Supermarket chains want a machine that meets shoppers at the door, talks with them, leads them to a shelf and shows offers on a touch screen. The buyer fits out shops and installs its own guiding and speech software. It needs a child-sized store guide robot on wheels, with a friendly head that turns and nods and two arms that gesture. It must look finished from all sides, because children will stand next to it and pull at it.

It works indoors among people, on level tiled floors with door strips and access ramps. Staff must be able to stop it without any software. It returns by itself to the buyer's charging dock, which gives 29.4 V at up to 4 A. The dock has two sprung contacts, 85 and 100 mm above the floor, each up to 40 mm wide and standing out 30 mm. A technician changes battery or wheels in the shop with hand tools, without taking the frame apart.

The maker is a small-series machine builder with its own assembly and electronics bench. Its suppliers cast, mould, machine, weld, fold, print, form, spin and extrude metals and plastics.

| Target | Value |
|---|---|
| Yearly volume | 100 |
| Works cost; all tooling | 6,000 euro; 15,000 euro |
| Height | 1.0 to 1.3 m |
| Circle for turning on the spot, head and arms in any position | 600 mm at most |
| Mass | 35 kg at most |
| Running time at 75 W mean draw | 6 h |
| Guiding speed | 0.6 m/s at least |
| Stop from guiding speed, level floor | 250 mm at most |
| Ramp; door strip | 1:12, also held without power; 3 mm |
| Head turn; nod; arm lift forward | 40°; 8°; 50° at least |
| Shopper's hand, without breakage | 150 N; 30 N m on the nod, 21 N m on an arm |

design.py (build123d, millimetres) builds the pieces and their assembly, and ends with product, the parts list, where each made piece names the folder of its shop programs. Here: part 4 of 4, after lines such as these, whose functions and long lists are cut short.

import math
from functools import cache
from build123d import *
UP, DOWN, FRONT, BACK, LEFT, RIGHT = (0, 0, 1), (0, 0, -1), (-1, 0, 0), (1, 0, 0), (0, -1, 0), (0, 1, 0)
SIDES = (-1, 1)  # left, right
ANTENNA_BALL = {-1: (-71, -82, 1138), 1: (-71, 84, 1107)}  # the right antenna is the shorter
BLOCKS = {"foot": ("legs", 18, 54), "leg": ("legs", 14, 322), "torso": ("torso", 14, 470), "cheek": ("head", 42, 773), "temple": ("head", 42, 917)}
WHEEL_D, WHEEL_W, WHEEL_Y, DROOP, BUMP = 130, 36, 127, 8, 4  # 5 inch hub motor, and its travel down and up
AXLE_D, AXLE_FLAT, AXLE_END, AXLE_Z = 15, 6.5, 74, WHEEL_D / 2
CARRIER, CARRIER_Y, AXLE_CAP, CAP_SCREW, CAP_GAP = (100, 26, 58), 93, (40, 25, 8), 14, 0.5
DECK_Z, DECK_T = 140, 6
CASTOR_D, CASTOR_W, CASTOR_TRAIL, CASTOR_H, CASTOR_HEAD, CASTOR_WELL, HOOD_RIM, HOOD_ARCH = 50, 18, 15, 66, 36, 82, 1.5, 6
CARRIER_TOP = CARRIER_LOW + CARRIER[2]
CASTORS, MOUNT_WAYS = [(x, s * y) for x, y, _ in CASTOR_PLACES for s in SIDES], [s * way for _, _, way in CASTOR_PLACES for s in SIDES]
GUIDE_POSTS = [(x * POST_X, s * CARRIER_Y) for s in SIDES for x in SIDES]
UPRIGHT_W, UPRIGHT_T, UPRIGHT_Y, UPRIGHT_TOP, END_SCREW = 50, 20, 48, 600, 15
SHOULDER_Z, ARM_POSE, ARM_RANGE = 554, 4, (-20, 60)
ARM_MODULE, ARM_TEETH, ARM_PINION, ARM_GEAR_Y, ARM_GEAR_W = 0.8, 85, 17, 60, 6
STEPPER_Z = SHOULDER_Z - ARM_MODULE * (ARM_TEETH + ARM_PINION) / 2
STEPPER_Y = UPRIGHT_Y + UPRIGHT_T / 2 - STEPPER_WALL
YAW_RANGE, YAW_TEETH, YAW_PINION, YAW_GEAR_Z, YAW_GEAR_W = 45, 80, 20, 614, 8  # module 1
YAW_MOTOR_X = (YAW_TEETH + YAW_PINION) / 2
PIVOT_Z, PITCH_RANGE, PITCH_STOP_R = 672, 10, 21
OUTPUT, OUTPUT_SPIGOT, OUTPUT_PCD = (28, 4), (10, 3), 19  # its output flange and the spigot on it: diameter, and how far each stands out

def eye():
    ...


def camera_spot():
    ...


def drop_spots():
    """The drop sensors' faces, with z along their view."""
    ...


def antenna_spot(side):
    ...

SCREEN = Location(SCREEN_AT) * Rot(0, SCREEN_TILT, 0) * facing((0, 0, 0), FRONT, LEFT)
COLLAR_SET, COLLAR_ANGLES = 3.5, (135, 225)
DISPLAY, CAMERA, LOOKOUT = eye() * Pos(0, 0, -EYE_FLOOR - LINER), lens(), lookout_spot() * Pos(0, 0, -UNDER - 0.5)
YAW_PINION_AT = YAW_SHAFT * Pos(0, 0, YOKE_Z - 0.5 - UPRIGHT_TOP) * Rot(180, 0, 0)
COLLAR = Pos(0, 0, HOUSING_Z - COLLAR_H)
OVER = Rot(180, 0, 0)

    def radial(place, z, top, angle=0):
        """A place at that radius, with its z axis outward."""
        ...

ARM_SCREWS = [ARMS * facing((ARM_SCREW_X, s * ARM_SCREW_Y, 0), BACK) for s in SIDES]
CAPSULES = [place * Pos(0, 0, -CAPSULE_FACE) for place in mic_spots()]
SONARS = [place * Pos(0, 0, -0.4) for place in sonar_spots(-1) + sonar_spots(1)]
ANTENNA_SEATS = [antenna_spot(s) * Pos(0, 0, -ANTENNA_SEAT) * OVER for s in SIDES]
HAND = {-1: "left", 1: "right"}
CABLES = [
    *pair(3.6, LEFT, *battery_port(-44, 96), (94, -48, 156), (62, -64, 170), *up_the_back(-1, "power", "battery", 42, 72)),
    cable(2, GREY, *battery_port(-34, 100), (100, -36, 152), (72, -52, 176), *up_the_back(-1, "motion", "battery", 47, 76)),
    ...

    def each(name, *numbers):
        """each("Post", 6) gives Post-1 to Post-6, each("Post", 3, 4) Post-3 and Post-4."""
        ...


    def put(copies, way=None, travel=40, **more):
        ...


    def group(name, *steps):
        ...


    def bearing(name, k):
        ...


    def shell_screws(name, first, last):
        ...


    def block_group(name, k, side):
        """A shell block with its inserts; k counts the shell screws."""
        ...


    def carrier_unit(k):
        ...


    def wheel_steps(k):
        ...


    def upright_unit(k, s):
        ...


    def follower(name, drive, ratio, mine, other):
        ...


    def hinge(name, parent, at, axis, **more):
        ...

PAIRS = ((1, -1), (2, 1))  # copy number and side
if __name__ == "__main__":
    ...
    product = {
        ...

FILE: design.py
        "bodies": {
            "base": ["Chassis-1"],
            **{f"{HAND[s]} carrier": [f"Wheel carrier-{k}", f"Hub stator-{k}", f"Axle cap-{k}", *each("Bush", 2 * k - 1, 2 * k), *each("Axle screw", 2 * k - 1, 2 * k)] for k, s in PAIRS},
            **{f"{HAND[s]} wheel": [f"Hub wheel-{k}"] for k, s in PAIRS},
            **{f"castor {k} {part}": [f"Castor {part}-{k}"] for k in range(1, 5) for part in ("fork", "wheel")},
            **{f"{HAND[s]} arm": [
                f"{HAND[s].title()} arm-1", *[f"{name}-{k}" for name in ("Arm screw", "Shoulder shaft", "Shoulder gear", "Cross pin", "Arm stop pin", "Magnet")], *each("Shoulder bearing inner", 2 * k - 1, 2 * k)] for k, s in PAIRS},
            **{f"{HAND[s]} pinion": [f"Stepper shaft-{k}", f"Shoulder pinion-{k}", f"Pinion screw-{k}"] for k, s in PAIRS},
            "neck": [
                "Neck sleeve-1", "Neck collar-1", "Neck gear-1", "Neck stop pin-1", "Magnet-3", "Neck yoke-1", "Pitch actuator-1", "Pitch bearing outer-1",
                *each("Neck bearing inner", 2), *each("Collar screw", 2), *each("Yoke screw", 4), *each("Actuator screw", 4)],
            "neck pinion": ["Gearmotor shaft-1", "Neck pinion-1", "Pinion screw-3"],
            "head": [
                *[f"{name}-1" for name in (
                    "Pitch actuator output", "Pitch hub", "Pitch pivot", "Pitch bearing inner", "Pitch stop pin", "Tilt bracket", "Head plate", "Head grommet", "Android board", "Head front", "Head rear", "Eye window", "Eye bezel", "Eye display", "Mouth", "Camera holder", "Camera",
                    "Crown bridge", "Microphone array", "Left antenna", "Right antenna", "Left cheek block", "Right cheek block", "Left temple block", "Right temple block")],
                *each("Microphone", 4), *each("Output screw", 4), *each("Hub screw", 8), *each("Head plate screw", 4), *each("Standoff", 9, 12), *each("Board screw", 9, 12),
                *each("Speaker", 2), *each("Speaker screw", 4), *each("Display screw", 3), *each("Camera screw", 2), *each("Microphone screw", 2), *each("Antenna insert", 2), *each("Antenna screw", 2),
                *each("Head floor", 2), *each("Clinch nut", 5, 12), *each("Cheek screw", 4), *each("Shell insert", 7, 10), *each("Shell screw", 7, 10)]},
        "joins": [
            *[[f"{a}-1", f"{b}-1", "glue"] for b, names in {
                "Chassis": ["Bumper"], "Bumper": ["Front edge", "Rear edge"], "Legs front": ["Wedge", "Lidar throat", "Left foot block", "Right foot block", "Left leg block", "Right leg block"], "Belly panel": ["Floor sensor"],
                "Torso front": ["Belly panel", "Screen housing", "Left torso block", "Right torso block"], "Torso rear": ["Belt", "Stop cup"], "Eye bezel": ["Eye window"], "Dock panel": ["Dock receiver"],
                "Head front": ["Eye bezel", "Mouth", "Camera holder", "Crown bridge", "Left cheek block", "Right cheek block", "Left temple block", "Right temple block"]}.items() for a in names],
            *[[f"Sonar-{k}", "Legs front-1" if k < 5 else "Legs rear-1", "glue"] for k in range(1, 9)], *[[f"Microphone-{k}", "Crown bridge-1", "glue"] for k in range(1, 5)],
            *[[f"Magnet-{k + 1}", host, "glue"] for k, host in enumerate(("Shoulder gear-1", "Shoulder gear-2", "Neck gear-1"))],
            *[[f"Castor hood-{k}", "Chassis-1", "glue"] for k in range(1, 5)], *[[f"Drop sensor-{k}", "Belly panel-1", "glue"] for k in (1, 2)],
            ["Head floor-1", "Head front-1", "glue"], ["Head floor-2", "Head rear-1", "glue"], *[[f"Battery pad-{k}", f"Battery strap-{k}", "glue"] for k in (1, 2)],
            *[[f"Clinch nut-{k + 1}", ("Back plate-1", "Tilt bracket-1", "Head plate-1")[k // 4], "press"] for k in range(12)],
            *[[f"Cross pin-{k}", f"{host}-{k}", "press"] for k in (1, 2) for host in ("Shoulder gear", "Shoulder shaft")],
            ["Power switch-1", "Dock panel-1", "snap"],
            *[[f"Bush-{k + 1}", f"Wheel carrier-{k // 2 + 1}", "glue"] for k in range(4)],
            *[[f"Standoff-{k}", "Back plate-1" if k < 9 else "Head plate-1", "press"] for k in range(1, 13)],
            *[[f"Shoulder bearing outer-{k + 1}", f"Upright-{k // 2 + 1}", "press"] for k in range(4)],
            *[[f"{name}-{k}", host, "press"] for k in (1, 2) for name, host in (("Neck bearing outer", "Neck housing-1"), ("Arm stop pin", f"Shoulder gear-{k}"))],
            ["Pitch bearing outer-1", "Neck yoke-1", "press"], ["Neck stop pin-1", "Neck gear-1", "press"], ["Pitch stop pin-1", "Pitch pivot-1", "press"],
            # The knurled inserts are melted in
            *[[f"Shell insert-{k + 1}", f"{HAND[s].title()} {name} block-1", "press"] for k, (name, s) in enumerate((name, s) for name in BLOCKS for s in SIDES)],
            *[[f"Shell insert-{k + 11}", f"Gear guard-{k // 2 + 1}", "press"] for k in range(4)], *[[f"Dock insert-{k}", "Dock panel-1", "press"] for k in (1, 2)],
            *[[f"{name}-{k + first}", f"{HAND[s].title()} {host}-1", "press"] for k, s in PAIRS for name, first, host in (("Wing insert", 0, "leg block"), ("Wing insert", 2, "torso block"), ("Antenna insert", 0, "antenna"))]],
        "joints": [
            *[{"name": f"{HAND[s]} carrier", "type": "slide", "on": "base", "moves": f"{HAND[s]} carrier", "at": [0, s * CARRIER_Y, AXLE_Z], "axis": UP, "range": [-DROOP, BUMP]} for s in SIDES],
            *[hinge(f"{HAND[s]} wheel", f"{HAND[s]} carrier", (0, s * WHEEL_Y, AXLE_Z), LEFT) for s in SIDES],
            *[hinge(f"castor {k + 1} fork", "base", (x, y, CASTOR_H), UP) for k, (x, y) in enumerate(CASTORS)],
            *[hinge(f"castor {k + 1} wheel", f"castor {k + 1} fork", (x + CASTOR_TRAIL, y, CASTOR_D / 2), LEFT) for k, (x, y) in enumerate(CASTORS)],
            *[hinge(f"{HAND[s]} arm", "base", (0, s * UPRIGHT_Y, SHOULDER_Z), RIGHT, range=[angle - ARM_POSE for angle in ARM_RANGE]) for s in SIDES],
            *[hinge(f"{HAND[s]} pinion", "base", (0, s * STEPPER_Y, STEPPER_Z), RIGHT) for s in SIDES],
            hinge("neck", "base", (0, 0, YAW_GEAR_Z), UP, range=[-YAW_RANGE, YAW_RANGE]), hinge("neck pinion", "base", (YAW_MOTOR_X, 0, YAW_GEAR_Z), UP),
            hinge("head", "neck", (0, 0, PIVOT_Z), RIGHT, range=[-PITCH_RANGE, PITCH_RANGE])],
        "stops": [{"joint": f"{HAND[s]} carrier", "at": at, "between": [f"Wheel carrier-{k}", stop]} for k, s in PAIRS for at, stop in ((-DROOP, "Chassis-1"), (BUMP, f"Bump stop-{k}"))],
        "springs": [{"copy": f"Wheel spring-{k + 1}", "from": [f"{HAND[SIDES[k // 2]]} carrier", [x, y, CARRIER_TOP]], "to": ["base", [x, y, DECK_Z]]} for k, (x, y) in enumerate(GUIDE_POSTS)],
        "couples": [
            *[follower(f"{HAND[s]} pinion", f"{HAND[s]} arm", -ARM_TEETH / ARM_PINION, f"Shoulder pinion-{k}", f"Shoulder gear-{k}") for k, s in PAIRS],
            follower("neck pinion", "neck", -YAW_TEETH / YAW_PINION, "Neck pinion-1", "Neck gear-1")],
        "drives": [
            *[{"joint": f"{HAND[s]} wheel", "by": [f"Hub stator-{k}", f"Hub wheel-{k}"], "rated": 4, "peak": 10, "speed": 1060, "brake": True} for k, s in PAIRS],
            *[{"joint": f"{HAND[s]} arm", "by": [f"Stepper-{k}", f"Stepper shaft-{k}"], "rated": 1, "peak": 1.4, "speed": 45} for k, s in PAIRS],
            {"joint": "neck", "by": ["Gearmotor-1", "Gearmotor shaft-1"], "rated": 3, "peak": 6, "speed": 45},
            {"joint": "head", "by": ["Pitch actuator-1", "Pitch actuator output-1"], "rated": 5, "peak": 10, "speed": 20, "brake": True}],  # a harder push turns it back to the stop pin
        "rolls": {"along": FRONT, "wheels": [[f"{HAND[s]} wheel", f"Hub wheel-{k}"] for k, s in PAIRS] + [[f"castor {k} wheel", f"Castor wheel-{k}"] for k in range(1, 5)]},
        "cables": CABLES,
        # Screws in metal go in with medium thread locker. The harness is laid and plugged before the first shell goes on.
        "order": [
            put("Chassis-1"), put("Bumper-1", DOWN), put(["Front edge-1", "Rear edge-1"], DOWN), put("Earth tag-1", UP), put("Earth screw-1", UP),
            put(each("Cliff sensor", 5), UP), put(each("Cliff sensor nut", 5), UP), put(each("Castor hood", 4), UP),
            put(each("Castor bracket", 4), UP), put(each("Castor bracket screw", 8), UP), *[put([f"Castor {part}-{k}" for part in ("stem", "fork", "wheel")], DOWN, 90) for k in range(1, 5)],
            put(each("Castor nut", 4), UP), put(each("Post", 6), UP), put(each("Post screw", 6), DOWN),
            group(
                "dock", put("Dock panel-1"), put(each("Dock insert", 2), DOWN), put(each("Charging strip", 2) + ["Power switch-1", "Charging socket-1", "Dock receiver-1"], BACK, 50), put(each("Strip screw", 4) + ["Socket nut-1"], FRONT),
                put(each("Strip terminal", 2), FRONT), put(each("Terminal screw", 2), FRONT)),
            put("@dock", UP, 110), put(each("Dock screw", 2), DOWN),
            *carrier_unit(1), *carrier_unit(2), put(each("Wheel spring", 4), UP, 70),
            put(each("Wheel cover", 2), UP, 110), put(each("Cover screw", 4), UP),
            group(
                "spine", put("Deck-1"), put(each("Deck grommet", 4), UP), put(each("Bump stop", 2), DOWN), put(each("Bump screw", 2), UP), put("Lidar-1", UP), put(each("Lidar screw", 3), DOWN),
                put("Charge guard-1", UP), put(each("Charge guard screw", 2), UP),
                *upright_unit(1, -1), *upright_unit(2, 1), put(each("Upright screw", 4), DOWN)),
            put("@spine", UP, 80), put(each("Deck screw", 6), UP),
            group(
                "shoulder plate", put("Shoulder plate-1"), group("housing", put("Neck housing-1"), put(bearing("Neck", 1), DOWN), put(bearing("Neck", 2), UP)), put("@housing", DOWN), put(each("Housing screw", 4), UP),
                put(["Gearmotor-1", "Gearmotor shaft-1"], DOWN), put(each("Yaw motor screw", 4), UP), put("Neck pinion-1", UP), put("Pinion screw-3", radial(YAW_PINION_AT, 0, 0)), put("Home switch-3", UP), put("Home switch nut-3", UP)),
            put("@shoulder plate", UP, 90), put(each("Shoulder plate screw", 4), UP),

            group(
                "neck", put("Neck yoke-1"), put(bearing("Pitch", 1), LEFT), put(["Pitch actuator-1", "Pitch actuator output-1"], path=[[0, -OUTPUT[1] - OUTPUT_SPIGOT[1] - 0.5, 0], [0, 0, 70]]), put(each("Actuator screw", 4), RIGHT),
                put("Pitch hub-1", RIGHT), put(each("Output screw", 4), RIGHT), group("pivot", put("Pitch pivot-1"), put("Pitch stop pin-1", RIGHT)), put("@pivot", LEFT),
                group("neck gear", put("Neck gear-1"), put("Neck stop pin-1", DOWN), put("Magnet-3", DOWN)), put("@neck gear", DOWN), put("Neck sleeve-1", DOWN), put(each("Yoke screw", 4), DOWN, 60)),
            put("@neck", UP, 90), put("Neck collar-1", path=[[0, 0, -10], [-70, 0, 0]]), *[put(f"Collar screw-{k + 1}", radial(COLLAR, 0, 0, a), 60) for k, a in enumerate(COLLAR_ANGLES)],
            group("back plate", put("Back plate-1"), put(each("Standoff", 8) + each("Clinch nut", 4), FRONT), put(each("Side grommet", 2) + ["Middle grommet-1"], BACK)), put("@back plate", BACK, 80), put(each("Back plate screw", 6), BACK),
            put("Wheel driver-1", BACK, 60), put(each("Driver screw", 4), BACK), put(["Power board-1", "Motion board-1"], BACK, 60), put(each("Board screw", 8), BACK),
            put("Navigation computer-1", FRONT), put(each("Computer screw", 4), FRONT), put("Sonar controller-1", FRONT), put(each("Sonar controller screw", 2), FRONT),
            group("bracket", put("Tilt bracket-1"), put(each("Clinch nut", 5, 8), DOWN)), put("@bracket", UP, 110), put(each("Hub screw", 4), LEFT), put(each("Hub screw", 5, 8), RIGHT),
            *[step for k, s in PAIRS for step in (group(f"guard {k}", put(f"Gear guard-{k}"), *shell_screws("Shell insert", 9 + 2 * k, 10 + 2 * k)), put(f"@guard {k}", (s, 0, 0), 100))],
            put(each("Guard screw", 4), UP, 60),
            group("head plate", put("Head plate-1"), put(each("Standoff", 9, 12) + each("Clinch nut", 9, 12), DOWN), put("Head grommet-1", UP), put(each("Speaker", 2), UP), put(each("Speaker screw", 4), UP)), put("@head plate", UP), put(each("Head plate screw", 4), UP),
            put("Android board-1", UP), put(each("Board screw", 9, 12), UP),
            *wheel_steps(1), *wheel_steps(2),
            group(
                "battery", put("Battery tray-1"), put("Battery-1", UP),
                *[step for k in (1, 2) for step in (group(f"strap {k}", put(f"Battery strap-{k}"), put(f"Battery pad-{k}", DOWN, 100)), put(f"@strap {k}", UP, 100))], put(each("Strap screw", 4), UP, 100)),
            put("@battery", DOWN, 130), put(each("Tray screw", 4), DOWN),
            group(
                "legs front", put("Legs front-1"), put(["Wedge-1", "Lidar throat-1"], BACK, 200), *[put(f"Sonar-{k + 1}", SONARS[k]) for k in range(4)],
                *[step for k, s in PAIRS for step in block_group("foot", k, s) + block_group("leg", k + 2, s)]),
            put("@legs front", path=[[-70, 0, 0], [0, 0, 16], [-190, 0, 0]]), put(each("Foot screw", 2), UP), put(each("Wing screw", 2), BACK),
            group("legs rear", put("Legs rear-1"), *[put(f"Sonar-{k + 1}", SONARS[k]) for k in range(4, 8)]),
            put("@legs rear", BACK, 220), *shell_screws("Shell screw", 1, 4),
            group(
                "torso front", put("Torso front-1"), group("belly", put("Belly panel-1"), put("Floor sensor-1", LOOKOUT), *[put(f"Drop sensor-{k + 1}", place * OVER) for k, place in enumerate(drop_spots())]),
                put("@belly", BACK, 130), *[step for k, s in PAIRS for step in block_group("torso", k + 4, s)],
                put("Screen housing-1", FRONT, 100), put("Screen-1", SCREEN), put(each("Screen screw", 4), SCREEN * OVER, 150)),
            put("@torso front", FRONT, 180), put(each("Wing screw", 3, 4), BACK), *shell_screws("Shell screw", 11, 12),
            group("torso rear", put("Torso rear-1"), put("Belt-1", FRONT, 110), group("stop", put("Stop cup-1"), put("Stop button-1", BACK, 70), put("Stop nut-1", FRONT)), put("@stop", FRONT, 130)),
            put("@torso rear", BACK, 150), *shell_screws("Shell screw", 5, 6), *shell_screws("Shell screw", 13, 14),
            *[step for k, s in PAIRS for step in (put(f"{HAND[s].title()} arm-1", (0, s, 0)), put(f"Arm screw-{k}", ARM_SCREWS[k - 1]))],
            group(
                "face", put("Head front-1"), put("Mouth-1", BACK, 230),
                group("camera", put("Camera holder-1"), put("Camera-1", CAMERA * OVER), put(each("Camera screw", 2), CAMERA * OVER)), put("@camera", camera_spot() * OVER, 220),
                group("eye", put("Eye bezel-1"), put("Eye display-1", eye() * OVER), put(each("Display screw", 3), eye() * OVER)), put("@eye", eye() * OVER, 240), put("Eye window-1", eye()),
                group("crown", put("Crown bridge-1"), *[put(f"Microphone-{k + 1}", place * OVER) for k, place in enumerate(CAPSULES)], put("Microphone array-1", DOWN), put(each("Microphone screw", 2), DOWN)), put("@crown", path=[[0, 0, -20], [60, 0, 0]]), put("Head floor-1", BACK, 160),
                *[step for k, s in PAIRS for step in (
                    group(f"antenna {k}", put(f"{HAND[s].title()} antenna-1"), put(f"Antenna insert-{k}", ANTENNA_SEATS[k - 1])), put(f"@antenna {k}", antenna_spot(s)), put(f"Antenna screw-{k}", ANTENNA_SEATS[k - 1]),
                    *block_group("cheek", k + 6, s), *block_group("temple", k + 8, s))]),
            put("@face", FRONT, 300), put(each("Cheek screw", 4), UP),
            group("head rear", put("Head rear-1"), put("Head floor-2", FRONT, 160)), put("@head rear", BACK, 150), *shell_screws("Shell screw", 7, 10)],
        "show": [
            {"move": {"neck": 35, "head": 8}, "seconds": 1},
            {"move": {"left arm": 54, "head": -8}, "seconds": 1.2},
            {"move": {"left arm": 10, "right arm": 50, "neck": -35, "head": 4}, "seconds": 1.6},
            {"move": {"roll": 700, "neck": 0, "head": 0, "left arm": -20, "right arm": 20}, "seconds": 1.6},
            {"move": {"left arm": 0, "right arm": 0}, "seconds": 0.6}],
        "spec": {
            "grams": 30000, "volts": 25.2, "watts": 75, "run_hours": 6,
            "loads": [  # a shopper's hand
                {"on": "Head front-1", "newtons": 150, "way": DOWN, "at": [-150, -80, 915]}, {"on": "Left antenna-1", "newtons": 150, "way": DOWN, "at": ANTENNA_BALL[-1]},
                {"on": "Left arm-1", "newtons": 150, "way": LEFT, "at": [-10, -151, 414]}, {"joint": "head", "newton_metres": 30}, {"joint": "left arm", "newton_metres": 21}]},
    }
